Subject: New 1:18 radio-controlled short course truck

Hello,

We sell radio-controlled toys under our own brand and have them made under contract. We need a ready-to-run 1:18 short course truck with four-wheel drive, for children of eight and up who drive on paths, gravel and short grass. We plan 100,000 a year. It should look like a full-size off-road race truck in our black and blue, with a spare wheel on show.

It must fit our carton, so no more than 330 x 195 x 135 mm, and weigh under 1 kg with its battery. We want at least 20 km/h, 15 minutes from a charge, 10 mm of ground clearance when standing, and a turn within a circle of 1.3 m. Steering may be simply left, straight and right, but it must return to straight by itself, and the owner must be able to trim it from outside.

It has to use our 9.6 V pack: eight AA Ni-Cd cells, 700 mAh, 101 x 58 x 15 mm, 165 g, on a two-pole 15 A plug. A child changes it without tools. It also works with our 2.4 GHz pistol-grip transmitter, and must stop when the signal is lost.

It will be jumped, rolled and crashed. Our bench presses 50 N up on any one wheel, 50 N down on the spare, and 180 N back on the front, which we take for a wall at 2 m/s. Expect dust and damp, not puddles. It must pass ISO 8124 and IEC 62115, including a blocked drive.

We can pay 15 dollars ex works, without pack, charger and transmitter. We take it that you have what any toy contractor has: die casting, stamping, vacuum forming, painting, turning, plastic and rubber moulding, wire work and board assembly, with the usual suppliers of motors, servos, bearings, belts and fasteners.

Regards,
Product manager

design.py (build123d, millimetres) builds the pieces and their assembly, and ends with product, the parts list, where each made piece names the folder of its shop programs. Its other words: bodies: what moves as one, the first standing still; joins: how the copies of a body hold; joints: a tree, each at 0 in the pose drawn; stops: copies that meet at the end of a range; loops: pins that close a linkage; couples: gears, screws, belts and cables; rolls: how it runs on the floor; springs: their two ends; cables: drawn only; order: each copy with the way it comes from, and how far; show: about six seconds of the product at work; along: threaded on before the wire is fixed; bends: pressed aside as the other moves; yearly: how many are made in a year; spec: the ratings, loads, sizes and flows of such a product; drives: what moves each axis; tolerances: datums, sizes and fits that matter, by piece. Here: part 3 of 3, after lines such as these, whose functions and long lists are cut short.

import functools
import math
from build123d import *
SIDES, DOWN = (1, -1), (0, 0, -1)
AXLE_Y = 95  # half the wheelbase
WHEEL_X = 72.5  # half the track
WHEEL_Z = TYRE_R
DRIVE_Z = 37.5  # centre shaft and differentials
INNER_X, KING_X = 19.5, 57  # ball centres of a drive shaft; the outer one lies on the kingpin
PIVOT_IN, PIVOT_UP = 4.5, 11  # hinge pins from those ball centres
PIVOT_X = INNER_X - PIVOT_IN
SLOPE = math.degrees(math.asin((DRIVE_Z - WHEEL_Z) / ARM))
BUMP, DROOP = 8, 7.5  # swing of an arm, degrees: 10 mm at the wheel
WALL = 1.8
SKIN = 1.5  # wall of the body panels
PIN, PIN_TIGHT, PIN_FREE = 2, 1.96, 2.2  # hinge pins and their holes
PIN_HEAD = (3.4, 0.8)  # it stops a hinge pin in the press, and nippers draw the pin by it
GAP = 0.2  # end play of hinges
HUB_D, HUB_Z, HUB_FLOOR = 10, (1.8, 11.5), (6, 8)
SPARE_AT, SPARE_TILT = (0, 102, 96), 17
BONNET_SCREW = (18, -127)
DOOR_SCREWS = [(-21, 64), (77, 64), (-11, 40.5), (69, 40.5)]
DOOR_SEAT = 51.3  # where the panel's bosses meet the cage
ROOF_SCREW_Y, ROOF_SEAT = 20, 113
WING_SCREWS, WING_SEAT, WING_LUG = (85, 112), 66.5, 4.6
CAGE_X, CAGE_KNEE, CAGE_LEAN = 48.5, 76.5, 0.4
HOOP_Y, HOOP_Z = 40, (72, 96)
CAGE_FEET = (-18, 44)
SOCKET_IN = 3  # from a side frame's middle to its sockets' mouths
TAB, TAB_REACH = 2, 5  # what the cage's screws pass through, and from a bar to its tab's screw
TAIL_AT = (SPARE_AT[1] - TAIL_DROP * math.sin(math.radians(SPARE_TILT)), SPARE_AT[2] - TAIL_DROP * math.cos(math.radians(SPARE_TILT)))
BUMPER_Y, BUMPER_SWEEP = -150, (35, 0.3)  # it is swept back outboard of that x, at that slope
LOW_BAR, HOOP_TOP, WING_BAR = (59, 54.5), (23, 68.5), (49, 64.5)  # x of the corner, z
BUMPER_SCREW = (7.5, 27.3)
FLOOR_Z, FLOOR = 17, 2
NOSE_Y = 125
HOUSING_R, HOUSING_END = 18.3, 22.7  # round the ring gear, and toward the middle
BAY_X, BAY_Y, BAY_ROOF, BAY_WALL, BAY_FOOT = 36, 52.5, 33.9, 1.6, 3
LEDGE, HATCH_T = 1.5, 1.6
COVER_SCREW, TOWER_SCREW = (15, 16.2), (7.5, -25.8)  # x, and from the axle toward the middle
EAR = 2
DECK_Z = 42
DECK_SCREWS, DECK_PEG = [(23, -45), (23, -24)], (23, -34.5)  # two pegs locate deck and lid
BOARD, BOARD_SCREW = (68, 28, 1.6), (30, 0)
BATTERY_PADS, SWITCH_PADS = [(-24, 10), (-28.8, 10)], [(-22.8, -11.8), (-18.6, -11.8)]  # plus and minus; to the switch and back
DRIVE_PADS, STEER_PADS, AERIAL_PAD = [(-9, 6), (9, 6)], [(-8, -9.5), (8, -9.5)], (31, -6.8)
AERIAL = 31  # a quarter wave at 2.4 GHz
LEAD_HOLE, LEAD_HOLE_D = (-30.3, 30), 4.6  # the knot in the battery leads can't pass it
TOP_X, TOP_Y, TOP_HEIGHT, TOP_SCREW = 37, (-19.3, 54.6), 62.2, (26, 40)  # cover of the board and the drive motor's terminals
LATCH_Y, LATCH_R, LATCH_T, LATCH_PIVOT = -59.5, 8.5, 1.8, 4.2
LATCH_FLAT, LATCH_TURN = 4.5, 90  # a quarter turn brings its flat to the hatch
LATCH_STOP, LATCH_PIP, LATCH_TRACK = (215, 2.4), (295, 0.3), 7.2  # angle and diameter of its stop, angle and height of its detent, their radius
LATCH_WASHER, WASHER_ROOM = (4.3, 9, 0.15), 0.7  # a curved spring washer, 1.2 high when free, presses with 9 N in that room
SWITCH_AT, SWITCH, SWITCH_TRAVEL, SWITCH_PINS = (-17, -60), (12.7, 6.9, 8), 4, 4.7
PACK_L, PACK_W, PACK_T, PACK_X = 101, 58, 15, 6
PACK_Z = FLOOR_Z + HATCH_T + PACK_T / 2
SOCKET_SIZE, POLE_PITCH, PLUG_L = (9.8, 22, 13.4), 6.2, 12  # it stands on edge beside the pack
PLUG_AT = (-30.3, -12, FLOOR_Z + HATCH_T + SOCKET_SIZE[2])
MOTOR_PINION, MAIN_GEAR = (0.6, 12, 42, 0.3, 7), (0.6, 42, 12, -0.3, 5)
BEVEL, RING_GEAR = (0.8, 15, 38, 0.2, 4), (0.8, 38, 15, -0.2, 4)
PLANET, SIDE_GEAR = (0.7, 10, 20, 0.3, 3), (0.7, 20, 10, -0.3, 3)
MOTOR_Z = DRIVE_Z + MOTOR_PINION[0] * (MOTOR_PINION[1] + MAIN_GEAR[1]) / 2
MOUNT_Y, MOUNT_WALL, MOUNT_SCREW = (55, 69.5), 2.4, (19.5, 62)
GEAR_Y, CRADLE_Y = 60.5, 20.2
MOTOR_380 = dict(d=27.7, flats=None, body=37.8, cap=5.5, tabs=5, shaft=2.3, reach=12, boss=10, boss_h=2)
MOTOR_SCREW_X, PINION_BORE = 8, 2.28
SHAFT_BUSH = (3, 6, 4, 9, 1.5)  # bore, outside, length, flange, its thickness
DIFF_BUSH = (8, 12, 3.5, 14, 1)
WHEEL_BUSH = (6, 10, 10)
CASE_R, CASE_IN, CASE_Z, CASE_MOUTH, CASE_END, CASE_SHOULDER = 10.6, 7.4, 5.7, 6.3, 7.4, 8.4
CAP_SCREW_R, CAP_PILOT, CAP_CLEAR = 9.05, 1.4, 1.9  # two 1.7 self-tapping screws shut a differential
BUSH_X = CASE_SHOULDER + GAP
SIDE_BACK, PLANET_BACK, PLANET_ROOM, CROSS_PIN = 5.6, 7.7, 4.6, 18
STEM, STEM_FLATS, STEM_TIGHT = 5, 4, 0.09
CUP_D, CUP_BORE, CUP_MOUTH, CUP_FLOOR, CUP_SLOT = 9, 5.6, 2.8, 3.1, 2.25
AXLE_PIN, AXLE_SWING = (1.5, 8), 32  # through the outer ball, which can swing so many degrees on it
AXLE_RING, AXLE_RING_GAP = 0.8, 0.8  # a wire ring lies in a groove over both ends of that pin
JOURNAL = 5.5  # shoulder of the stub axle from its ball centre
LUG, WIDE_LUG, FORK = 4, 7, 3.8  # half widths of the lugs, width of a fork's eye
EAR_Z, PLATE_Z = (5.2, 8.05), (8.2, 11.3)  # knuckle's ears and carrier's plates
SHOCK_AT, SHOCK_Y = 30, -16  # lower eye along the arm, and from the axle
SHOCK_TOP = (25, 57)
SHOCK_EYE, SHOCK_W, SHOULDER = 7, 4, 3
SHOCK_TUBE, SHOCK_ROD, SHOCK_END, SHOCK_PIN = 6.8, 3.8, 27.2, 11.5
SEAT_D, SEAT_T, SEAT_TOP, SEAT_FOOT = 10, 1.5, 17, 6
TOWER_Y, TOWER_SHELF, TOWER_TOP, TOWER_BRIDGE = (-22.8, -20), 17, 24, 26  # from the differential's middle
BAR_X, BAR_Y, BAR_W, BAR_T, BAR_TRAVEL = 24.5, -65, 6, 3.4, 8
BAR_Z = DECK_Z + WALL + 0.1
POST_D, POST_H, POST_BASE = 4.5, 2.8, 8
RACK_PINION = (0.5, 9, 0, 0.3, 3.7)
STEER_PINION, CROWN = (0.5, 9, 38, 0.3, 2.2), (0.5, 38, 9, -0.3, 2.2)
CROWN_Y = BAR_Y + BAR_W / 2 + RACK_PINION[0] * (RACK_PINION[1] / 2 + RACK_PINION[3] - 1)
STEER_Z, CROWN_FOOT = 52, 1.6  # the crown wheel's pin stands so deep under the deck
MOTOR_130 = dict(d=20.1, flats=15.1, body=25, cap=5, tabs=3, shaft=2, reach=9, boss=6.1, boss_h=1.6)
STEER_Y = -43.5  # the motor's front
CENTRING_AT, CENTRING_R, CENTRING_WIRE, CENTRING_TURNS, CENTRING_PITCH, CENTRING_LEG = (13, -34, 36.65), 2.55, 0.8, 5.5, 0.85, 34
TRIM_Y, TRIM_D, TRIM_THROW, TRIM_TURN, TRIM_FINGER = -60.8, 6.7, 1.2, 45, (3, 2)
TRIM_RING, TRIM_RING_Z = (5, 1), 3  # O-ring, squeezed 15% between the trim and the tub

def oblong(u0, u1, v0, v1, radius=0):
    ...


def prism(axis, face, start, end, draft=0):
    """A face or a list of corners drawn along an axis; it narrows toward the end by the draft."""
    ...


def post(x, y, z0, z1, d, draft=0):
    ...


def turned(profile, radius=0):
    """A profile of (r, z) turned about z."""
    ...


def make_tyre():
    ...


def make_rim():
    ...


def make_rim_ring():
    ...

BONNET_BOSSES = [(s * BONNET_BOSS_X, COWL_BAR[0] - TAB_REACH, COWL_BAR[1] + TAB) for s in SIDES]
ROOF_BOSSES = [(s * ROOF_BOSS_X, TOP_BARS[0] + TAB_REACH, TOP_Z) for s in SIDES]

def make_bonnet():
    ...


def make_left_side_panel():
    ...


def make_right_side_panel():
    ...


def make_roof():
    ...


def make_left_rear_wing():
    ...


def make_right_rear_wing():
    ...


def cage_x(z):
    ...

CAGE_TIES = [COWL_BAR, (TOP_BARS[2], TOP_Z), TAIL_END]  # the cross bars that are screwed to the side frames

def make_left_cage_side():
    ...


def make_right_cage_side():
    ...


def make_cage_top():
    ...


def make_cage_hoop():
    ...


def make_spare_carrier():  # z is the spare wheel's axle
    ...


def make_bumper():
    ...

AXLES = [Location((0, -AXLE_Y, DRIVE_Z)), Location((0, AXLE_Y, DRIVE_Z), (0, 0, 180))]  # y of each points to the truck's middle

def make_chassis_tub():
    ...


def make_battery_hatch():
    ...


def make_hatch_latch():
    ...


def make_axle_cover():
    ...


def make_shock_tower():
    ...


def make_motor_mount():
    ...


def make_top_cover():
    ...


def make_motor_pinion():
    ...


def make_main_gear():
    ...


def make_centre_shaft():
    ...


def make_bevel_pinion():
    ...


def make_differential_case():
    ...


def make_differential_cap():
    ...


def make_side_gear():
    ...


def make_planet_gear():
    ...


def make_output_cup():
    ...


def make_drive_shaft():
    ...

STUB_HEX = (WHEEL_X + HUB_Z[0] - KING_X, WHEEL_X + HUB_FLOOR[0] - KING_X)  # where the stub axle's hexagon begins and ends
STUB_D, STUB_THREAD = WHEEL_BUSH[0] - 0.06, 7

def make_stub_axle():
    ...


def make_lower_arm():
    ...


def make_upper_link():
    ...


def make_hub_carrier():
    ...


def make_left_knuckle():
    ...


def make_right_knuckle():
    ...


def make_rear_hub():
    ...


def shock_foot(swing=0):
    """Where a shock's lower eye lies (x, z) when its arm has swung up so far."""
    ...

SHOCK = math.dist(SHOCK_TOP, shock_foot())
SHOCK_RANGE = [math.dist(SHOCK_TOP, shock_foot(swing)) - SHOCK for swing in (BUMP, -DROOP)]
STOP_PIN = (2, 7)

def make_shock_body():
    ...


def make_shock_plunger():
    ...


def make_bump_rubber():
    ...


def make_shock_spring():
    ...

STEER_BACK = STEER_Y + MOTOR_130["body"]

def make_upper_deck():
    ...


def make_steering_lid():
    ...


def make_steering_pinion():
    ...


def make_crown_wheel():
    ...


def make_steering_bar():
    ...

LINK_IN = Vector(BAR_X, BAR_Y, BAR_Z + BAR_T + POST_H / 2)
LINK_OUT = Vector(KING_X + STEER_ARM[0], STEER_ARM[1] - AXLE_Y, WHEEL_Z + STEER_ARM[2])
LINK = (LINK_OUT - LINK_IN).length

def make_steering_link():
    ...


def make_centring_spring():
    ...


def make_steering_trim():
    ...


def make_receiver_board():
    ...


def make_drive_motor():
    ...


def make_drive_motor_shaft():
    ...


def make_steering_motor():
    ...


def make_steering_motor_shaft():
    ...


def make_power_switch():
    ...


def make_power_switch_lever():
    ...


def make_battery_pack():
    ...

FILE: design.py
def make_battery_socket():
    with BuildPart() as socket:
        add(prism("y", oblong(-SOCKET_SIZE[0] / 2, SOCKET_SIZE[0] / 2, -SOCKET_SIZE[2], 0, 0.8), 0, SOCKET_SIZE[1]))
        add(plug_nose(), mode=Mode.SUBTRACT)
    return socket.part


def plug_nose(grip=0):
    half, low = SOCKET_SIZE[0] / 2 - 0.9 + grip, 1 - SOCKET_SIZE[2]
    return prism("y", [(-half, -1), (half, -1), (half, low + 1.4), (half - 1.4, low), (-half, low)], 0, PLUG_L)  # keyed by its cut corner


def make_battery_plug():
    with BuildPart() as plug:
        add([plug_nose(0.02), prism("y", oblong(0.5 - SOCKET_SIZE[0] / 2, SOCKET_SIZE[0] / 2 - 0.5, 0.6 - SOCKET_SIZE[2], -0.6, 0.6), -PLUG_L, 0)])
    return plug.part


def make_trim_ring():
    bore, cord = TRIM_RING
    with BuildPart() as ring:
        Torus((bore + cord) / 2, cord / 2)
    return ring.part


def make_axle_ring():
    gap = math.degrees(2 * math.asin(AXLE_RING_GAP / CUP_D))
    with BuildPart() as ring:
        Torus(CUP_D / 2, AXLE_RING / 2, major_angle=360 - gap, rotation=(0, 0, gap / 2))
    return ring.part


def make_latch_washer():
    bore, outside, thick = LATCH_WASHER
    r, bow = outside / 2, WASHER_ROOM + 0.2 - thick
    with BuildPart() as washer:
        with BuildSketch(Plane.XZ):
            with BuildLine():
                for lift in (0, thick):
                    ThreePointArc((-r, lift), (0, lift + bow), (r, lift))
                for u in (-r, r):
                    Line((u, 0), (u, thick))
            make_face()
        extrude(amount=r, both=True)
        add(post(0, 0, -1, 2, outside - 0.02) - post(0, 0, -1, 2, bore), mode=Mode.INTERSECT)
    return washer.part


def make_aerial():
    with BuildPart() as aerial:
        add([post(0, 0, -0.8, BOARD[2], 0.8), post(0, 0, BOARD[2], BOARD[2] + AERIAL, 1.3)])
    return aerial.part


def sintered_bush(bore, outside, length, flange=0, thick=0):
    """A sintered bush along z; a flange lies at z = 0."""
    with BuildPart() as bush:
        add(post(0, 0, 0, length, outside))
        if flange:
            add(post(0, 0, 0, thick, flange))
        Cylinder(bore / 2 + 0.02, 3 * length, mode=Mode.SUBTRACT)
        chamfer(bush.edges().filter_by(GeomType.CIRCLE).group_by(Axis.Z)[-1], 0.3)
    return bush.part


def plain_pin(d, length):
    with BuildPart() as pin:
        Cylinder(d / 2, length, align=(Align.CENTER, Align.CENTER, Align.MIN))
        chamfer(pin.edges().filter_by(GeomType.CIRCLE), d / 10)
    return pin.part


def headed_pin(length):
    """A hinge pin whose shank points to -z; its point finds the holes."""
    r, (head, high), point = PIN / 2, PIN_HEAD, min(length / 15, 1)
    with BuildPart() as pin:
        add(turned([(0, -length), (r - point / 2, -length), (r, point - length), (r, 0), (head / 2, 0), (head / 2, high - 0.3), (head / 2 - 0.3, high), (0, high)]))
    return pin.part


def pan_screw(d, length, head, height, shoulder=0, collar=0, tapping=True):
    """A pan head screw with a cross recess; it may have a plain shoulder or a collar under its head."""
    r, tip = d / 2, -length - shoulder
    shank = [(0, tip), (0.1 * d, tip), (r, tip + 0.8 * d)] if tapping else [(0, tip), (r - 0.3, tip), (r, tip + 0.3)]
    step = [(r, -shoulder), (SHOULDER / 2, -shoulder), (SHOULDER / 2, 0)] if shoulder else [(r, 0)]
    rim = [(collar / 2, 0), (collar / 2, 0.5), (head / 2, 0.5)] if collar else [(head / 2, 0)]
    with BuildPart() as screw:
        add(turned([*shank, *step, *rim, (head / 2, 0.58 * height), (head / 3, height), (0, height)]))
        add([prism("z", oblong(-u, u, -v, v), 0.4 * height, height) for u, v in ((0.25 * head, 0.06 * head), (0.06 * head, 0.25 * head))], mode=Mode.SUBTRACT)
    return screw.part


# Places

def at(origin, z=(0, 0, 1), x=None):
    return Location(Plane(origin, x_dir=x, z_dir=z))


def corner(s, e, x, z, angle=0, y=0):
    """A frame at a corner: x outward and so many degrees down, y toward the truck's middle."""
    out = Vector(s * math.cos(math.radians(angle)), 0, -math.sin(math.radians(angle)))
    return at((s * x, e * (AXLE_Y - y), z), out.cross(Vector(0, -e, 0)), out)


def on_axle(s, e, x, z):
    """A frame whose z points outward along an axle."""
    return at((s * x, e * AXLE_Y, z), (s, 0, 0), (0, 1, 0))


CORNERS = [(1, -1), (-1, -1), (1, 1), (-1, 1)]  # side and end: left front, right front, left rear, right rear
SHOCK_SLOPE = math.degrees(math.atan2(SHOCK_TOP[1] - shock_foot()[1], shock_foot()[0] - SHOCK_TOP[0]))
OUTER_X = KING_X - PIVOT_IN
LOWER_PINS = [(PIVOT_X, DRIVE_Z - PIVOT_UP), (OUTER_X, WHEEL_Z - PIVOT_UP)]
UPPER_PINS = [(PIVOT_X, DRIVE_Z + PIVOT_UP), (OUTER_X, WHEEL_Z + PIVOT_UP)]
LONG_PIN, SHORT_PIN, KINGPIN, CROWN_PIN = 2 * (WIDE_LUG + GAP + FORK), 2 * (LUG + GAP + FORK), 6, 16
shocks = [corner(s, e, *SHOCK_TOP, SHOCK_SLOPE, SHOCK_Y) for s, e in CORNERS]
spare = Location(SPARE_AT, (-SPARE_TILT, 0, 0))
wheels = [*(on_axle(s, e, WHEEL_X, WHEEL_Z) for s, e in CORNERS), spare]
cases = [axle * at((0, 0, 0), (1, 0, 0), (0, 1, 0)) for axle in AXLES]
drive_motor = at((0, MOUNT_Y[0], MOTOR_Z), (0, 1, 0), (1, 0, 0))
steering_motor = at((0, STEER_Y, STEER_Z), (0, -1, 0), (1, 0, 0))
switch = at((*SWITCH_AT, FLOOR_Z + FLOOR + SWITCH[2]), DOWN, (1, 0, 0))
side = lambda s, v: Vector(s * v.X, v.Y, v.Z)
link_places = [at(side(s, LINK_IN), (Vector(0, 0, 1) - (u := side(s, LINK_OUT - LINK_IN) / LINK) * u.Z) * s, u) for s in SIDES]

if __name__ == "__main__":
    tyre, rim, rim_ring, stub_axle, drive_shaft, output_cup = make_tyre(), make_rim(), make_rim_ring(), make_stub_axle(), make_drive_shaft(), make_output_cup()
    axle_cover, shock_tower, hub_carrier, rear_hub = make_axle_cover(), make_shock_tower(), make_hub_carrier(), make_rear_hub()
    lower_arm, upper_link = make_lower_arm(), make_upper_link()
    case, cap, side_gear, planet_gear, bevel_pinion = make_differential_case(), make_differential_cap(), make_side_gear(), make_planet_gear(), make_bevel_pinion()
    shock_body, shock_plunger, shock_spring, steering_link = make_shock_body(), make_shock_plunger(), make_shock_spring(), make_steering_link()
    shaft_bush, diff_bush, wheel_bush = sintered_bush(*SHAFT_BUSH), sintered_bush(*DIFF_BUSH), sintered_bush(*WHEEL_BUSH)
    long_pin, short_pin, kingpin = (headed_pin(length) for length in (LONG_PIN, SHORT_PIN, KINGPIN))
    cross_pin, stop_pin, axle_pin = plain_pin(PIN, CROSS_PIN), plain_pin(*STOP_PIN), plain_pin(*AXLE_PIN)
    axle_ring, bump_rubber, cap_screw = make_axle_ring(), make_bump_rubber(), pan_screw(1.7, 6, 3.2, 1.41)
    screw, long_screw, panel_screw = pan_screw(2.6, 8, 4.9, 2.16), pan_screw(2.6, 10, 4.9, 2.16), pan_screw(2.2, 6.5, 4.2, 1.83)
    collar_screw, shock_screw = pan_screw(2.2, 6, 4.2, 1.83, collar=7), pan_screw(2.2, 5.5, 4.8, 1.8, shoulder=SHOCK_W + 0.3)
    motor_screw, wheel_screw = pan_screw(2.5, 5, 5, 2.1, tapping=False), pan_screw(2.5, 8, 5, 2.1, tapping=False)
    assembly = Compound(children=[
        Location() * make_chassis_tub(),  # Chassis tub-1
        Location((0, 0, FLOOR_Z)) * make_battery_hatch(),  # Battery hatch-1
        Location((0, LATCH_Y, FLOOR_Z)) * make_hatch_latch(),  # Hatch latch-1
        *[axle * axle_cover for axle in AXLES],  # Axle cover
        *[axle * shock_tower for axle in AXLES],  # Shock tower
        Location((0, 0, DRIVE_Z)) * make_motor_mount(),  # Motor mount-1
        drive_motor * make_drive_motor(),  # Drive motor-1
        drive_motor * make_drive_motor_shaft(),  # Drive motor shaft-1
        at((0, GEAR_Y - 1, MOTOR_Z), (0, 1, 0), DOWN) * make_motor_pinion(),  # Motor pinion-1
        at((0, GEAR_Y, DRIVE_Z), (0, 1, 0), (0, 0, 1)) * Rot(Z=180 / MAIN_GEAR[1]) * make_main_gear(),  # Main gear-1
        at((0, 0, DRIVE_Z), (0, 1, 0)) * make_centre_shaft(),  # Centre shaft-1
        *[axle * at((0, HOUSING_END - 2 - SHAFT_BUSH[4], 0), (0, 1, 0)) * shaft_bush for axle in AXLES],  # Shaft bush
        *[axle * at((0, 0, 0), (0, -1, 0), (1, 0, 0)) * bevel_pinion for axle in AXLES],  # Bevel pinion
        *[place * case for place in cases],  # Differential case
        *[place * cap for place in cases],  # Differential cap
        *[place * Pos(s * CAP_SCREW_R, 0, CASE_END) * cap_screw for place in cases for s in SIDES],  # Differential screw
        *[place * at((0, -CROSS_PIN / 2, 0), (0, 1, 0)) * cross_pin for place in cases],  # Cross pin
        *[place * at((0, 0, 0), (0, s, 0), (0, 0, 1)) * Rot(Z=180 / PLANET[1]) * planet_gear for place in cases for s in SIDES],  # Planet gear
        *[at((0, e * AXLE_Y, DRIVE_Z), (-s, 0, 0), (0, 1, 0)) * side_gear for s, e in CORNERS],  # Side gear
        *[on_axle(s, e, BUSH_X, DRIVE_Z) * diff_bush for s, e in CORNERS],  # Differential bush
        *[on_axle(s, e, INNER_X, DRIVE_Z) * output_cup for s, e in CORNERS],  # Output cup
        *[corner(s, e, INNER_X, DRIVE_Z, SLOPE) * drive_shaft for s, e in CORNERS],  # Drive shaft
        *[on_axle(s, e, KING_X, WHEEL_Z) * stub_axle for s, e in CORNERS],  # Stub axle
        *[Location((s * KING_X, e * AXLE_Y, WHEEL_Z - AXLE_PIN[1] / 2)) * axle_pin for s, e in CORNERS],  # Axle pin
        *[on_axle(s, e, KING_X, WHEEL_Z) * axle_ring for s, e in CORNERS],  # Axle ring
        *[on_axle(s, e, KING_X + JOURNAL + GAP, WHEEL_Z) * wheel_bush for s, e in CORNERS],  # Wheel bush
        *[corner(s, e, *LOWER_PINS[0], SLOPE) * lower_arm for s, e in CORNERS],  # Lower arm
        *[corner(s, e, *UPPER_PINS[0], SLOPE) * upper_link for s, e in CORNERS],  # Upper link
        *[corner(s, -1, KING_X, WHEEL_Z) * hub_carrier for s in SIDES],  # Hub carrier
        Location((KING_X, -AXLE_Y, WHEEL_Z)) * make_left_knuckle(),  # Left knuckle-1
        Location((-KING_X, -AXLE_Y, WHEEL_Z)) * make_right_knuckle(),  # Right knuckle-1
        *[corner(s, 1, KING_X, WHEEL_Z) * rear_hub for s in SIDES],  # Rear hub
        *[at((s * KING_X, -AXLE_Y, WHEEL_Z + up * PLATE_Z[1]), (0, 0, up)) * kingpin for s in SIDES for up in SIDES],  # Kingpin
        *[at((s * PIVOT_X, e * (AXLE_Y + LONG_PIN / 2), LOWER_PINS[0][1]), (0, e, 0)) * long_pin for s, e in CORNERS],  # Arm pin
        *[at((s * x, e * (AXLE_Y + SHORT_PIN / 2), z), (0, e, 0)) * short_pin for x, z in (LOWER_PINS[1], *UPPER_PINS) for s, e in CORNERS],  # Hinge pin
        *[place * shock_body for place in shocks],  # Shock body
        *[place * shock_plunger for place in shocks],  # Shock plunger
        *[place * at((SEAT_TOP, 0, 0), (1, 0, 0)) * shock_spring for place in shocks],  # Shock spring
        *[place * at((SHOCK - SEAT_FOOT, 0, 0), (-1, 0, 0)) * bump_rubber for place in shocks],  # Bump rubber
        *[place * at((SHOCK_PIN, -STOP_PIN[1] / 2, 0), (0, 1, 0)) * stop_pin for place in shocks],  # Stop pin
        *[place * at((x, way_out * (SHOCK_W / 2 + 0.2), 0), (0, way_out, 0)) * shock_screw for x, way_out in ((0, 1), (SHOCK, -1)) for place in shocks],  # Shock screw
        *[place * tyre for place in wheels],  # Tyre
        *[place * rim for place in wheels],  # Rim
        *[place * rim_ring for place in wheels],  # Rim ring
        *[place * Pos(Z=HUB_FLOOR[1]) * wheel_screw for place in wheels[:4]],  # Wheel screw, nylon patch
        Location() * make_upper_deck(),  # Upper deck-1
        Location() * make_steering_lid(),  # Steering lid-1
        steering_motor * make_steering_motor(),  # Steering motor-1
        steering_motor * make_steering_motor_shaft(),  # Steering motor shaft-1
        at((0, CROWN_Y, STEER_Z), (0, -1, 0), DOWN) * Rot(Z=180 / STEER_PINION[1]) * make_steering_pinion(),  # Steering pinion-1
        Location((0, CROWN_Y, STEER_Z)) * make_crown_wheel(),  # Crown wheel-1
        Location((0, CROWN_Y, DECK_Z - CROWN_FOOT)) * plain_pin(PIN, CROWN_PIN),  # Crown pin-1
        Location((0, BAR_Y, BAR_Z)) * make_steering_bar(),  # Steering bar-1
        *[place * steering_link for place in link_places],  # Steering link
        Location(CENTRING_AT) * make_centring_spring(),  # Centring spring-1
        Location((CENTRING_AT[0], TRIM_Y, FLOOR_Z)) * make_steering_trim(),  # Steering trim-1
        Location((CENTRING_AT[0], TRIM_Y, FLOOR_Z + TRIM_RING_Z)) * make_trim_ring(),  # Trim ring-1
        Location((0, 0, DECK_Z)) * make_receiver_board(),  # Receiver board-1
        Location((*AERIAL_PAD, DECK_Z)) * make_aerial(),  # Aerial-1
        Location() * make_top_cover(),  # Top cover-1
        switch * make_power_switch(),  # Power switch-1
        switch * make_power_switch_lever(),  # Power switch lever-1
        Location((PACK_X, 0, PACK_Z)) * make_battery_pack(),  # Battery pack-1
        Location(PLUG_AT) * make_battery_socket(),  # Battery socket-1
        Location(PLUG_AT) * make_battery_plug(),  # Battery plug-1
        Location() * make_left_cage_side(),  # Left cage side-1
        Location() * make_right_cage_side(),  # Right cage side-1
        Location() * make_cage_top(),  # Cage top-1
        Location((0, HOOP_Y, 0)) * make_cage_hoop(),  # Cage hoop-1
        Location((0, *TAIL_AT), (-SPARE_TILT, 0, 0)) * make_spare_carrier(),  # Spare carrier-1

        Location() * make_bonnet(),  # Bonnet-1
        Location() * make_roof(),  # Roof-1
        Location() * make_left_side_panel(),  # Left side panel-1
        Location() * make_right_side_panel(),  # Right side panel-1
        Location() * make_left_rear_wing(),  # Left rear wing-1
        Location() * make_right_rear_wing(),  # Right rear wing-1
        Location() * make_bumper(),  # Bumper-1
        *[axle * Pos(s * COVER_SCREW[0], COVER_SCREW[1], EAR) * screw for axle in AXLES for s in SIDES],  # Cover screw
        *[axle * Pos(s * TOWER_SCREW[0], TOWER_SCREW[1], 2 * EAR) * long_screw for axle in AXLES for s in SIDES],  # Tower screw
        *[Pos(s * MOUNT_SCREW[0], MOUNT_SCREW[1], DRIVE_Z + EAR) * screw for s in SIDES],  # Mount screw
        *[drive_motor * Pos(s * MOTOR_SCREW_X, 0, MOUNT_WALL) * motor_screw for s in SIDES],  # Motor screw, thread lock
        *[Pos(s * x, y, DECK_Z + 2 * WALL) * long_screw for x, y in DECK_SCREWS for s in SIDES],  # Deck screw
        *[Pos(s * BOARD_SCREW[0], BOARD_SCREW[1], DECK_Z + BOARD[2]) * panel_screw for s in SIDES],  # Board screw
        *[Pos(s * TOP_SCREW[0], TOP_SCREW[1], DECK_Z + WALL) * screw for s in SIDES],  # Top screw
        *[Pos(side(s, eye)) * Pos(Z=POST_H / 2) * collar_screw for eye in (LINK_IN, LINK_OUT) for s in SIDES],  # Link screw
        at((0, LATCH_Y, FLOOR_Z - LATCH_T + 0.1), DOWN, (1, 0, 0)) * make_latch_washer(),  # Latch washer-1
        at((0, LATCH_Y, FLOOR_Z - LATCH_T - WASHER_ROOM), DOWN) * collar_screw,  # Latch screw-1
        *[at((s * CAGE_X, y, DRIVE_Z - EAR), DOWN) * screw for s in SIDES for y in CAGE_FEET],  # Cage screw
        *[at((s * BUMPER_SCREW[0], -NOSE_Y - EAR, BUMPER_SCREW[1]), (0, -1, 0)) * screw for s in SIDES],  # Bumper screw
        spare * Pos(Z=HUB_FLOOR[1]) * screw,  # Spare screw-1
        *[at((s * (DOOR_SEAT + SKIN), y, z), (s, 0, 0)) * panel_screw for s in SIDES for y, z in DOOR_SCREWS],  # Door screw
        *[Pos(s * BONNET_SCREW[0], BONNET_SCREW[1], DRIVE_Z + TOWER_TOP + SKIN) * panel_screw for s in SIDES],  # Bonnet screw
        *[at((s * (cage_x(z) - SOCKET_IN + TAB), y, z), (s, 0, 0)) * panel_screw for s in SIDES for y, z in CAGE_TIES],  # Tie screw
        *[at((x, y, z - TAB), DOWN) * panel_screw for x, y, z in (*BONNET_BOSSES, *ROOF_BOSSES)],  # Tab screw
        Pos(0, ROOF_SCREW_Y, ROOF_SEAT + SKIN) * panel_screw,  # Roof screw-1
        *[at((s * CAGE_X, y, WING_SEAT - WING_LUG), DOWN) * long_screw for s in SIDES for y in WING_SCREWS],  # Wing screw
    ])


# The product

BLACK, MATT, BLUE, WHITE = "#1f2022 plastic", "#343538 plastic", "#2f86e0 plastic", "white plastic"
NAMES = ["left front", "right front", "left rear", "right rear"]
KNUCKLES = ["Left knuckle-1", "Right knuckle-1", "Rear hub-1", "Rear hub-2"]
MOTOR_SCREW, WHEEL_SCREW = "Motor screw, thread lock", "Wheel screw, nylon patch"  # thread lock would crack the ABS rim
X, Y, Z = [1, 0, 0], [0, 1, 0], [0, 0, 1]
copies = lambda name, count, first=1: [f"{name}-{k}" for k in range(first, first + count)]
thread = lambda male, pitch, d, start, end: {"male": male, "d": d, "pitch": pitch, "from": start, "to": end}
put = lambda names, way, travel: {"put": [names] if isinstance(names, str) else names, "from": list(way), "travel": travel}

made = {
    "ABS": {BLACK: ["Chassis tub", "Battery hatch", "Hatch latch", "Axle cover", "Upper deck", "Top cover", "Steering lid", "Steering trim", "Rim",
                    "Shock body"],
            MATT: ["Bonnet", "Roof", "Left side panel", "Right side panel", "Left rear wing", "Right rear wing"],
            BLUE: ["Left cage side", "Right cage side", "Cage top", "Cage hoop", "Spare carrier", "Rim ring"]},
    "PP": {BLUE: ["Bumper"]},
    "PA6-GF30": {BLACK: ["Shock tower", "Motor mount", "Lower arm", "Upper link", "Hub carrier", "Left knuckle", "Right knuckle", "Rear hub", "Drive shaft",
                         "Differential case", "Differential cap", "Planet gear"]},
    "acetal (POM)": {WHITE: ["Main gear", "Bevel pinion", "Side gear", "Steering pinion", "Steering bar"], BLACK: ["Output cup", "Shock plunger"]},
    "PA6": {"#e6dfb8 plastic": ["Crown wheel"]},
    "rubber NR": {"black rubber": ["Tyre", "Bump rubber"]},
    "brass C360": {"brass": ["Motor pinion"]},
    "cold-heading steel C10C": {"zinc steel": ["Stub axle", "Centre shaft"]},
    "stainless steel 304": {"stainless steel": ["Steering link", "Shock spring", "Centring spring"]},
    "FR4": {"green plastic": ["Receiver board"]},
}
pieces = {name: {"folder": name.lower().replace(" ", "_"), "material": material, "finish": finish} for material, looks in made.items()
          for finish, names in looks.items() for name in names}
pieces["Centring spring"]["flexible"] = True
pieces["Stub axle"]["threads"] = [thread(False, 0.45, 2.5, [0, 0, STUB_HEX[1]], [0, 0, STUB_HEX[1] - STUB_THREAD])]
for standard, names in {"TAPPING 2.6x8": ["Cover screw", "Mount screw", "Cage screw", "Bumper screw", "Spare screw", "Top screw"],
                        "TAPPING 2.6x10": ["Tower screw", "Deck screw", "Wing screw"],
                        "TAPPING 2.2x6.5": ["Board screw", "Door screw", "Bonnet screw", "Roof screw", "Tie screw", "Tab screw"],
                        "ISO7045 M2.5x5": [MOTOR_SCREW], "ISO7045 M2.5x8": [WHEEL_SCREW],
                        "TAPPING 1.7x6": ["Differential screw"], "ISO2338 2x18": ["Cross pin"], "ORING 5x1": ["Trim ring"]}.items():
    pieces |= {name: {"bought": standard} for name in names}
for name, length in {"Arm pin": LONG_PIN, "Hinge pin": SHORT_PIN, "Kingpin": KINGPIN}.items():
    pieces[name] = {"bought": f"headed steel pin {PIN} x {length:g}, knurled under its head", "material": "steel", "finish": "zinc steel"}
for name, size in {"Crown pin": (PIN, CROWN_PIN), "Stop pin": STOP_PIN, "Axle pin": AXLE_PIN}.items():
    knurl = "in the middle" if name == "Stop pin" else "at one end"  # the rest is plain, for what turns or slides on it
    pieces[name] = {"bought": "steel pin {:g} x {:g}, knurled {}".format(*size, knurl), "material": "steel", "finish": "zinc steel"}
for name, size in {"Shaft bush": SHAFT_BUSH, "Differential bush": DIFF_BUSH, "Wheel bush": WHEEL_BUSH}.items():
    pieces[name] = {"bought": "flanged " * (len(size) > 3) + "sintered bush {} x {} x {}".format(*size), "material": "sintered bronze, oil-soaked",
                    "finish": "brass"}
for name in ("Link screw", "Latch screw"):
    pieces[name] = {"bought": "self-tapping collar screw 2.2 x 6", "material": "steel", "finish": "zinc steel",
                    "threads": [thread(True, -1, 2.2, [0, 0, 0], [0, 0, -6])]}
MOTOR_NAMES = "small brushed DC motor 380, 9.6 V, 22000 rpm, with 100 nF suppression capacitors", "small brushed DC motor 130, 9.6 V, 12500 rpm, with 100 nF suppression capacitor"
SWITCH_NAME = "slide switch SPDT, 12.7 x 6.9, 4 mm travel, lever 4"
pieces |= {
    "Shock screw": {"bought": "self-tapping shoulder screw 2.2 x 5.5, shoulder 3 x 4.3", "material": "steel", "finish": "zinc steel",
                    "threads": [thread(True, -1, 2.2, [0, 0, -4.3], [0, 0, -9.8])]},
    "Drive motor": {"bought": MOTOR_NAMES[0], "material": "steel", "finish": "zinc steel", "grams": 70.2,
                    "threads": [thread(False, 0.45, 2.5, [s * MOTOR_SCREW_X, 0, 0], [s * MOTOR_SCREW_X, 0, -3]) for s in SIDES]},
    "Drive motor shaft": {"bought": MOTOR_NAMES[0], "material": "steel", "finish": "steel", "grams": 0.5},
    "Steering motor": {"bought": MOTOR_NAMES[1], "material": "steel", "finish": "zinc steel", "grams": 16.6},
    "Steering motor shaft": {"bought": MOTOR_NAMES[1], "material": "steel", "finish": "steel", "grams": 0.3},
    "Power switch": {"bought": SWITCH_NAME, "material": "steel", "finish": "zinc steel", "grams": 1.5},
    "Power switch lever": {"bought": SWITCH_NAME, "material": "acetal", "finish": "black plastic", "grams": 0.3},
    "Battery pack": {"bought": "Ni-Cd battery pack, 8 AA cells, 9.6 V 0.7 Ah", "material": "steel", "finish": "#b4e182 plastic", "grams": 165},
    "Latch washer": {"bought": "curved spring washer 4.3 x 9 x 0.15, free height 1.2, 17 N/mm", "material": "spring steel", "finish": "zinc steel", "flexible": True},
    "Axle ring": {"bought": "round wire snap ring, on a shaft 9, wire 0.8", "material": "spring steel", "finish": "blackened steel", "flexible": True},
    "Aerial": {"bought": "insulated wire aerial, 2.4 GHz quarter wave, 31 long", "material": "copper", "finish": "black plastic", "grams": 0.2},
    "Battery socket": {"bought": "two-pole cable socket, 6.2 pitch, 15 A", "material": "PA6", "finish": WHITE, "grams": 2.5},
    "Battery plug": {"bought": "two-pole cable plug, 6.2 pitch, 15 A", "material": "PA6", "finish": WHITE, "grams": 2.5},
}

bodies = {
    "frame": ["Chassis tub-1"],
    "motor": ["Drive motor shaft-1", "Motor pinion-1"],
    "centre shaft": ["Centre shaft-1", "Main gear-1", *copies("Bevel pinion", 2)],
    "steering motor": ["Steering motor shaft-1", "Steering pinion-1"],
    "crown wheel": ["Crown wheel-1"], "steering bar": ["Steering bar-1", *copies("Link screw", 2)],
    "trim": ["Steering trim-1", "Trim ring-1"], "latch": ["Hatch latch-1"], "switch": ["Power switch lever-1"],
}
hinge = lambda name, on, at, axis, **more: {"name": name, "type": "hinge", "on": on, "moves": name, "at": list(at), "axis": list(axis), **more}
joints = [
    hinge("centre shaft", "frame", (0, 0, DRIVE_Z), Y), hinge("motor", "frame", (0, MOUNT_Y[0], MOTOR_Z), Y),
    {"name": "steering", "type": "slide", "on": "frame", "moves": "steering bar", "at": [0, BAR_Y, BAR_Z + BAR_T / 2], "axis": X,
     "range": [-BAR_TRAVEL, BAR_TRAVEL]},
    hinge("crown wheel", "frame", (0, CROWN_Y, BAR_Z + BAR_T), Z), hinge("steering motor", "frame", (0, STEER_Y, STEER_Z), Y),
    hinge("trim", "frame", (CENTRING_AT[0], TRIM_Y, FLOOR_Z + FLOOR), Z, range=[-TRIM_TURN, TRIM_TURN], holds_by=["Trim ring-1", "Chassis tub-1"]),
    # The latch rides over its detent against the spring washer.
    {"name": "latch", "type": "turn-slide", "on": "frame", "moves": "latch", "at": [0, LATCH_Y, FLOOR_Z - LATCH_T / 2], "axis": Z,
     "range": {"turn": [0, LATCH_TURN], "slide": [-LATCH_PIP[1], 0]}, "after": {"latch.slide": -LATCH_PIP[1]}, "holds_by": ["Latch washer-1", "Hatch latch-1"]},
    {"name": "switch", "type": "slide", "on": "frame", "moves": "switch", "at": [*SWITCH_AT, FLOOR_Z + FLOOR], "axis": X, "range": [0, SWITCH_TRAVEL]},
]
couples = [
    {"follows": "motor", "drive": "centre shaft", "ratio": -MAIN_GEAR[1] / MOTOR_PINION[1], "between": ["Motor pinion-1", "Main gear-1"]},
    {"follows": "crown wheel", "drive": "steering", "ratio": math.degrees(2 / RACK_PINION[0] / RACK_PINION[1]), "between": ["Crown wheel-1", "Steering bar-1"]},
    {"follows": "steering motor", "drive": "crown wheel", "ratio": CROWN[1] / STEER_PINION[1], "between": ["Steering pinion-1", "Crown wheel-1"]},
]
stops = [*({"joint": "steering", "at": s * BAR_TRAVEL, "between": ["Steering bar-1", "Steering lid-1"]} for s in SIDES),
         *({"joint": "trim", "at": s * TRIM_TURN, "between": ["Steering trim-1", "Chassis tub-1"]} for s in SIDES),
         *({"joint": "latch.turn", "at": angle, "between": ["Hatch latch-1", "Chassis tub-1"]} for angle in (0, LATCH_TURN))]
joins = [[a, b, "press"] for a, b in (
    ("Motor pinion-1", "Drive motor shaft-1"), ("Main gear-1", "Centre shaft-1"), ("Steering pinion-1", "Steering motor shaft-1"),
    ("Crown pin-1", "Upper deck-1"),
    *((f"Tyre-{k}", f"Rim-{k}") for k in range(1, 6)),  # stretched over the rim, between its ribs and flanges
    ("Battery plug-1", "Battery socket-1"))]  # a plug that its contacts grip, and that is pulled for each charge
joins += [*([f"Rim ring-{k}", f"Rim-{k}", "snap"] for k in range(1, 6)), ["Aerial-1", "Receiver board-1", "solder"],
          ["Battery socket-1", "Battery hatch-1", "rests"]]  # it hangs on its leads when the hatch is off
loops, bends = [], []
springs = [{"copy": "Centring spring-1", "window": True, "from": ["trim", [CENTRING_AT[0] + CENTRING_R, TRIM_Y + TRIM_THROW, CENTRING_AT[2]]],
            "to": ["steering bar", [CENTRING_AT[0] - CENTRING_R, BAR_Y, CENTRING_AT[2] + CENTRING_TURNS * CENTRING_PITCH]]},
           {"copy": "Latch washer-1", "from": ["latch", [0, LATCH_Y, FLOOR_Z - LATCH_T]], "to": ["frame", [0, LATCH_Y, FLOOR_Z - LATCH_T - WASHER_ROOM]]}]

for n, (name, e) in enumerate((("front differential", -1), ("rear differential", 1)), 1):
    middle = (0, e * AXLE_Y, DRIVE_Z)
    bodies[name] = [f"Differential case-{n}", f"Differential cap-{n}", f"Cross pin-{n}", *copies("Differential screw", 2, 2 * n - 1)]
    joins.append([f"Bevel pinion-{n}", "Centre shaft-1", "press"])
    joints.append(hinge(name, "frame", middle, X))
    couples.append({"follows": name, "drive": "centre shaft", "ratio": BEVEL[1] / RING_GEAR[1], "between": [f"Differential case-{n}", f"Bevel pinion-{n}"]})
    for k, s in zip((2 * n - 1, 2 * n), SIDES):
        bodies[f"planet {k}"] = [f"Planet gear-{k}"]
        joints.append(hinge(f"planet {k}", name, (0, e * AXLE_Y, DRIVE_Z - s * 6), (0, 0, -s)))
        couples.append({"follows": f"planet {k}", "drive": f"{NAMES[2 * n - 2]} output", "ratio": -SIDE_GEAR[1] / PLANET[1],
                        "between": [f"Planet gear-{k}", f"Side gear-{2 * n - 1}"]})
    couples.append({"follows": f"{NAMES[2 * n - 1]} output", "drive": f"planet {2 * n - 1}", "ratio": PLANET[1] / SIDE_GEAR[1],
                    "between": [f"Side gear-{2 * n}", f"Planet gear-{2 * n - 1}"]})

for k, (name, (s, e)) in enumerate(zip(NAMES, CORNERS), 1):
    front, y, knuckle = e < 0, e * AXLE_Y, KNUCKLES[k - 1]
    spot = lambda x, z, along=0: [s * x, y - e * along, z]
    up, shock = [0, -s, 0], shocks[k - 1]
    arm, link, hub, output, shaft, wheel = (f"{name} {part}" for part in ("arm", "link", "hub", "output", "shaft", "wheel"))
    upright = f"{name} knuckle" if front else hub
    bodies |= {arm: [f"Lower arm-{k}", f"Arm pin-{k}", f"Hinge pin-{k}", f"Shock screw-{k + 4}"],
               link: [f"Upper link-{k}", f"Hinge pin-{k + 4}", f"Hinge pin-{k + 8}"],
               upright: [knuckle, f"Wheel bush-{k}"], output: [f"Side gear-{k}", f"Output cup-{k}"], shaft: [f"Drive shaft-{k}"],
               wheel: [f"{piece}-{k}" for piece in ("Stub axle", "Axle pin", "Axle ring", "Rim", "Tyre", "Rim ring", WHEEL_SCREW)],
               f"{name} shock": [f"Shock body-{k}"], f"{name} plunger": [f"Shock plunger-{k}", f"Stop pin-{k}", f"Bump rubber-{k}"]}
    joins += [[a, b, "press"] for a, b in ((f"Arm pin-{k}", f"Lower arm-{k}"), (f"Hinge pin-{k}", f"Lower arm-{k}"), (f"Hinge pin-{k + 4}", f"Upper link-{k}"),
                                           (f"Hinge pin-{k + 8}", f"Upper link-{k}"),
                                           (f"Wheel bush-{k}", knuckle), (f"Output cup-{k}", f"Side gear-{k}"), (f"Stop pin-{k}", f"Shock plunger-{k}"),
                                           (f"Axle pin-{k}", f"Stub axle-{k}"), (f"Bump rubber-{k}", f"Shock plunger-{k}"))]
    joins.append([f"Axle ring-{k}", f"Stub axle-{k}", "snap"])
    bends.append([f"Bump rubber-{k}", f"Shock body-{k}"])
    joints += [hinge(arm, "frame", spot(*LOWER_PINS[0]), up, range=[-DROOP, BUMP], lifted=True, holds_by=[f"Shock spring-{k}", f"Shock plunger-{k}"]),
               hinge(hub, arm, spot(*LOWER_PINS[1]), up), hinge(link, "frame", spot(*UPPER_PINS[0]), up),
               hinge(f"{name} shock", "frame", shock.position, up),
               {"name": f"{name} plunger", "type": "slide", "on": f"{name} shock", "moves": f"{name} plunger", "at": list((shock * Pos(X=SEAT_TOP)).position),
                "axis": list(shock.x_axis.direction), "range": SHOCK_RANGE}]
    loops += [{"between": [link, hub], "at": spot(*UPPER_PINS[1]), "axis": Y},
              {"between": [f"{name} plunger", arm], "at": spot(*shock_foot(), SHOCK_Y), "axis": Y}]
    stops += [{"joint": arm, "at": swing, "between": [f"Stop pin-{k}", f"Shock body-{k}"]} for swing in (BUMP, -DROOP)]
    springs.append({"copy": f"Shock spring-{k}", "from": [f"{name} shock", list((shock * Pos(X=SEAT_TOP)).position)],
                    "to": [f"{name} plunger", list((shock * Pos(X=SHOCK - SEAT_FOOT)).position)]})
    if front:
        bodies |= {hub: [f"Hub carrier-{k}", *copies("Kingpin", 2, 2 * k - 1)], f"{name} track rod": [f"Steering link-{k}"]}
        bodies[upright].append(f"Link screw-{k + 2}")
        joins += [[pin, f"Hub carrier-{k}", "press"] for pin in copies("Kingpin", 2, 2 * k - 1)]
        joints += [hinge(upright, hub, spot(KING_X, WHEEL_Z), Z),
                   {"name": f"{name} track rod", "type": "ball", "on": "steering bar", "moves": f"{name} track rod", "at": list(side(s, LINK_IN)),
                    "axis": list(side(s, LINK_OUT - LINK_IN) / LINK)}]
        loops.append({"between": [f"{name} track rod", upright], "type": "ball", "at": list(side(s, LINK_OUT)), "axis": Z})
    # The drive shaft's balls carry torque on cross pins, and the inner one also plunges in its cup
    joints += [hinge(output, "front differential" if front else "rear differential", spot(CASE_SHOULDER, DRIVE_Z), X),
               hinge(wheel, upright, spot(KING_X + JOURNAL + WHEEL_BUSH[2] / 2, WHEEL_Z), X),
               {"name": shaft, "type": "ball", "on": output, "moves": shaft, "at": spot(INNER_X, DRIVE_Z),
                "axis": [s * math.cos(math.radians(SLOPE)), 0, -math.sin(math.radians(SLOPE))]}]
    loops.append({"between": [shaft, wheel], "type": "ball", "at": spot(KING_X, WHEEL_Z), "axis": X})
    couples.append({"follows": wheel, "drive": "front differential" if front else "rear differential", "ratio": 1,
                    "between": [f"Axle pin-{k}", f"Drive shaft-{k}"]})

order = [put("Chassis tub-1", Z, 10)]
for n, e in enumerate((-1, 1), 1):
    ring, lid = (2 * n, 2 * n - 1) if e < 0 else (2 * n - 1, 2 * n)  # side gears at the ring's end and at the cap's
    mouth = (-e, 0, 0)
    order += [{"group": f"planets {n}", "steps": [put(f"Cross pin-{n}", Z, 5), put(f"Planet gear-{2 * n - 1}", DOWN, 8), put(f"Planet gear-{2 * n}", Z, 8)]},
              {"group": f"differential {n}", "steps": [
                  put(f"Differential case-{n}", mouth, 5), put(f"Side gear-{ring}", mouth, 16), put(f"@planets {n}", mouth, 14),
                  put(f"Side gear-{lid}", mouth, 8), put(f"Differential cap-{n}", mouth, 8), put(copies("Differential screw", 2, 2 * n - 1), mouth, 12),
                  *(put(f"{piece}-{k}", (s, 0, 0), 16) for piece in ("Differential bush", "Output cup") for k, s in zip((2 * n - 1, 2 * n), SIDES))]}]
order += [
    {"group": "drive line", "steps": [put("Centre shaft-1", Z, 5), put("Main gear-1", Y, 26),
                                      *(put(name, (0, e, 0), 16) for n, e in ((1, -1), (2, 1))
                                        for name in (f"Shaft bush-{n}", f"Bevel pinion-{n}", f"@differential {n}"))]},
    put("@drive line", Z, 25), put(copies("Axle cover", 2), Z, 25), put(copies("Cover screw", 4), Z, 10),
    {"group": "drive motor", "steps": [put(["Drive motor-1", "Drive motor shaft-1"], Y, 5), put("Motor pinion-1", Y, 10), put("Motor mount-1", Y, 15),
                                       put(copies(MOTOR_SCREW, 2), Y, 18)]},
    put("@drive motor", Z, 25), put(copies("Mount screw", 2), Z, 10),
]
for k, (name, (s, e)) in enumerate(zip(NAMES, CORNERS), 1):
    out, back, end = (s, 0, 0), (-s, 0, 0), (0, e, 0)
    order.append({"group": f"half shaft {k}", "steps": [put(f"Stub axle-{k}", out, 5), put(f"Drive shaft-{k}", back, 8), put(f"Axle pin-{k}", Z, 10),
                                                        put(f"Axle ring-{k}", out, 24)]})
    steps = [put(KNUCKLES[k - 1], out, 5), put(f"Wheel bush-{k}", back, 25), put(f"@half shaft {k}", back, 30)]
    if e < 0:
        steps += [{"put": [f"Hub carrier-{k}"], "path": [[-s * 14, 0, 0], [-s * 34, 0, 4.6]]}, put(f"Kingpin-{2 * k - 1}", Z, 8),
                  put(f"Kingpin-{2 * k}", DOWN, 8)]
    order += [put(f"Lower arm-{k}", DOWN, 10), put(f"Arm pin-{k}", end, 45), {"group": f"upright {k}", "steps": steps}, put(f"@upright {k}", out, 14),
              put(f"Hinge pin-{k}", end, 18), put(f"Upper link-{k}", Z, 12), put([f"Hinge pin-{k + 4}", f"Hinge pin-{k + 8}"], end, 25)]
order += [put(copies("Shock tower", 2), Z, 25), put(copies("Tower screw", 4), Z, 12)]
for k, (s, e) in enumerate(CORNERS, 1):
    along = shocks[k - 1].x_axis.direction
    order += [{"group": f"plunger {k}", "steps": [put(f"Shock plunger-{k}", Z, 5), put(f"Bump rubber-{k}", -along, 26)]},
              {"group": f"shock {k}", "steps": [put(f"Shock body-{k}", Z, 5), put(f"Shock spring-{k}", along, 12), put(f"@plunger {k}", along, 28),
                                                put(f"Stop pin-{k}", Y, 8)]},
              put(f"@shock {k}", (s, 0, 0.8), 25), put(f"Shock screw-{k}", (0, -e, 0), 12), put(f"Shock screw-{k + 4}", (0, e, 0), 12)]
order += [
    put(["Power switch-1", "Power switch lever-1"], Z, 25), {"group": "trim", "steps": [put("Steering trim-1", Z, 5), put("Trim ring-1", DOWN, 6)]},
    put("@trim", Z, 28), put("Centring spring-1", Z, 10),
    {"group": "deck", "steps": [put("Upper deck-1", Z, 5), put("Crown pin-1", Z, 8)]}, put("@deck", Z, 20), put("Steering bar-1", Z, 14), put("Crown wheel-1", Z, 16),
    {"group": "steering motor", "steps": [put(["Steering motor-1", "Steering motor shaft-1"], Y, 5), put("Steering pinion-1", (0, -1, 0), 10)]},
    put("@steering motor", Z, 14),
    put("Steering lid-1", Z, 20), put(copies("Deck screw", 4), Z, 12), put(copies("Steering link", 2), Z, 8), put(copies("Link screw", 4), Z, 8),
    {"group": "receiver", "steps": [put("Receiver board-1", Z, 5), put("Aerial-1", Z, 5)]}, {"put": ["@receiver"], "path": [[0, 0, 1], [75, 0, 0]]},
    put(copies("Board screw", 2), Z, 8),
    put("Top cover-1", Z, 42), put(copies("Top screw", 2), Z, 28),
    {"group": "body", "steps": [
        put("Left cage side-1", X, 5), put(["Cage top-1", "Cage hoop-1", "Spare carrier-1"], (-1, 0, 0), 8), put("Right cage side-1", (-1, 0, 0), 8),
        put(copies("Tie screw", 3), X, 12), put(copies("Tie screw", 3, 4), (-1, 0, 0), 12), put("Bonnet-1", Z, 30),
        *(step for hand, s, first in (("Left", 1, 1), ("Right", -1, 5))
          for step in (put(f"{hand} side panel-1", (s, 0, 0), 30), put(copies("Door screw", 4, first), (s, 0, 0), 12))),
        put(["Left rear wing-1", "Right rear wing-1"], Z, 40), put(copies("Wing screw", 4), DOWN, 12), put("Roof-1", Z, 15), put("Roof screw-1", Z, 12),
        put(copies("Tab screw", 4), DOWN, 10)]},
    put("@body", Z, 55), put(copies("Cage screw", 4), DOWN, 22), put(copies("Bonnet screw", 2), Z, 24), put("Bumper-1", (0, -1, 0), 20),
    put(copies("Bumper screw", 2), (0, -1, 0), 18),
]
for k, place in enumerate(wheels, 1):
    out = place.z_axis.direction
    order += [{"group": f"wheel {k}", "steps": [put(f"Rim-{k}", out, 5), put(f"Tyre-{k}", out, 28), put(f"Rim ring-{k}", out, 6)]}, put(f"@wheel {k}", out, 30),
              put(f"{WHEEL_SCREW}-{k}" if k < 5 else "Spare screw-1", out, 16)]
# The socket's leads are threaded and soldered before the top cover goes on, and the plug hangs on the pack
order += [
    {"group": "connector", "steps": [put("Battery socket-1", Y, 5), put("Battery plug-1", (0, -1, 0), 15)]}, put("@connector", DOWN, 20),
    put("Battery pack-1", DOWN, 18),
    {**put("Battery hatch-1", (0, -1, -0.8), 12), "turn": {"at": [0, BAY_Y + LEDGE, FLOOR_Z + FLOOR / 2], "axis": X, "angle": 38}},
    put("Hatch latch-1", DOWN, 6), put("Latch washer-1", DOWN, 6), put("Latch screw-1", DOWN, 8),
]

# Rails: 9.6 V from the pack through a 15 A plug, a 5 A resettable fuse against shorts and a MOSFET that the switch turns on (1 mA), 2 to 3.2 A running
# and 14 A at the start; 3.3 V, 30 mA from the board's regulator for radio and controller.
# Drive motor: MOSFET bridge on the board, 0.75 mm2 pair. The bridge's current passes a 10 milliohm shunt, whose amplifier gives 0.2 V an amp, 2.8 V at the start.
# After 1 s over 5 A the controller cuts a blocked drive until the trigger is let go (2 K in the motor), and it throttles back to keep the root mean square
# over a minute at the rated 2.9 A.
# Steering motor: a bridge chip, 0.25 mm2 pair; 0.6 A for 0.2 s to reach the lock, then pulsed down to 0.2 A (0.6 W) to hold it
# against the centring spring and the tyres' drag. With the bridge off, the spring turns the motor back.
# The leads are soldered, as on all toys of this kind; they have slack for the board to be soldered, or changed, beside the truck.
# The battery leads, 0.75 mm2, are knotted over their hole to take a pull on the socket; the knot isn't drawn
# There is no other sensor, and no brake or encoder; the switch cuts both drives, and the controller stops them when the signal is lost.
RED, BLUE_LEAD, BACK = "red plastic", "#1c3fae plastic", [0, -1, 0]
lead = lambda d, finish, *points: {"d": d, "finish": finish, "through": [["frame", list(point), list(heading)] for point, heading in points]}
BOARD_TOP, PLUG_Z, PIN_TOP = DECK_Z + BOARD[2], PLUG_AT[2] - SOCKET_SIZE[2] / 2, FLOOR_Z + FLOOR + SWITCH[2] + 3.2
cables = []
for k, (s, colour) in enumerate(((1, RED), (-1, BLUE_LEAD))):
    pole, (hole_x, hole_y), pad = PLUG_Z + s * POLE_PITCH / 2, LEAD_HOLE, BATTERY_PADS[k]
    pin_x, run_x = SWITCH_AT[0] + (k - 1) * SWITCH_PINS, SWITCH_AT[0] + 3 * k - 1.5
    cables += [
        lead(1.6, colour, ((PACK_X - PACK_W / 2, s * 2.5 - 45.5, PACK_Z), (-1, 0, 0)), ((PLUG_AT[0], -32, pole), Y), ((PLUG_AT[0], PLUG_AT[1] - PLUG_L, pole), Y)),
        lead(1.6, colour, ((PLUG_AT[0], PLUG_AT[1] + SOCKET_SIZE[1], pole), Y), ((hole_x + s * 0.9, hole_y, BAY_ROOF), Z),
             ((hole_x + s * 0.9, hole_y, BOARD_TOP), Z),
             (((hole_x + pad[0]) / 2, (hole_y + pad[1]) / 2, BOARD_TOP + 9), (pad[0] - hole_x, pad[1] - hole_y, 0)), ((*pad, BOARD_TOP), DOWN)),
        lead(1.1, RED, ((pin_x, SWITCH_AT[1], PIN_TOP), Z), ((run_x, SWITCH_AT[1] + 8, 37.5), Y), ((run_x, -21, 37), Y), ((*SWITCH_PADS[k], DECK_Z), Z)),
        lead(1.6, colour, ((-s * MOTOR_380["d"] / 3, MOUNT_Y[0] - MOTOR_380["body"] - MOTOR_380["tabs"], MOTOR_Z), BACK), ((-s * 11, -5, 57.5), BACK),
             ((-s * 17, -11, 57.5), (-s, 0, 0)), ((-s * 23, -5, 57.5), Y), ((-s * 15, 4, 55), (s, 0.3, 0)), ((*DRIVE_PADS[k], BOARD_TOP), DOWN)),
        lead(1.1, colour, ((-s * MOTOR_130["d"] / 3, STEER_BACK + MOTOR_130["tabs"], STEER_Z), Y), ((-s * 1.5, -1, STEER_Z), Y),
             ((-s * 5.5, 3, STEER_Z), (-s, 0, 0)), ((-s * 9.5, -1, STEER_Z), BACK), ((*STEER_PADS[k], BOARD_TOP), DOWN)),
    ]

arms = lambda swing: {f"{name} arm": swing for name in NAMES}
product = {
    "name": "Radio-controlled short course truck, 1:18 four-wheel-drive toy",
    "yearly": 100000,
    "pieces": pieces, "bodies": bodies, "joins": joins, "joints": joints, "stops": stops, "loops": loops, "couples": couples, "springs": springs,
    "bends": bends, "cables": cables, "order": order,
    "tolerances": {"Steering pinion": {"features": [{"at": [0, 0, -11], "d": MOTOR_130["shaft"] - 0.04, "size": [-0.04, 0.025]}]},  # always tight on the smooth motor shaft
                   "Side gear": {"features": [{"at": [0, 0, -3.5], "d": STEM - STEM_TIGHT, "size": [-0.04, 0.04]}]},  # and on the output cup's stem
                   "Output cup": {"features": [{"at": [0, 0, 3.5 - INNER_X], "d": STEM, "size": [-0.04, 0.04]}]}},
    "drives": [{"joint": "centre shaft", "by": ["Drive motor-1", "Drive motor shaft-1"], "rated": 0.035, "peak": 0.17, "speed": 30900},
               {"joint": "steering", "by": ["Steering motor-1", "Steering motor shaft-1"], "rated": 1, "peak": 5.1, "speed": 255}],
    "rolls": {"along": [0, -1, 0], "wheels": [[f"{name} wheel", f"Tyre-{k}"] for k, name in enumerate(NAMES, 1)], "driven_by": "left rear wheel"},
    "show": [{"move": {"centre shaft": 900, **arms(0)}, "seconds": 1.5, "steady": True}, {"move": {"steering": BAR_TRAVEL, **arms(0)}, "seconds": 0.6},
             {"move": {"steering": -BAR_TRAVEL, **arms(0)}, "seconds": 0.9}, {"move": {"steering": 0, **arms(0)}, "seconds": 0.5},
             {"move": arms(BUMP), "seconds": 0.6}, {"move": arms(0), "seconds": 0.5}, {"move": {"centre shaft": 0, **arms(0)}, "seconds": 1.5, "steady": True}],
    "spec": {"size": [173, 293, 120], "grams": 884, "volts": 9.6, "run_hours": 0.25, "use": "toy, outdoor",
             "loads": [*({"on": f"Tyre-{k}", "newtons": 50, "way": Z, "at": [WHEEL_X, e * AXLE_Y, 0]} for k, e in ((1, -1), (3, 1))),  # a landing, estimated
                       {"on": "Rim-5", "newtons": 50, "way": list(DOWN), "at": list(SPARE_AT)},  # a roll-over, estimated
                       {"on": "Bumper-1", "newtons": 180, "way": Y, "at": [0, BUMPER_Y, LOW_BAR[1]]}]},  # a wall at 2 m/s, estimated
}
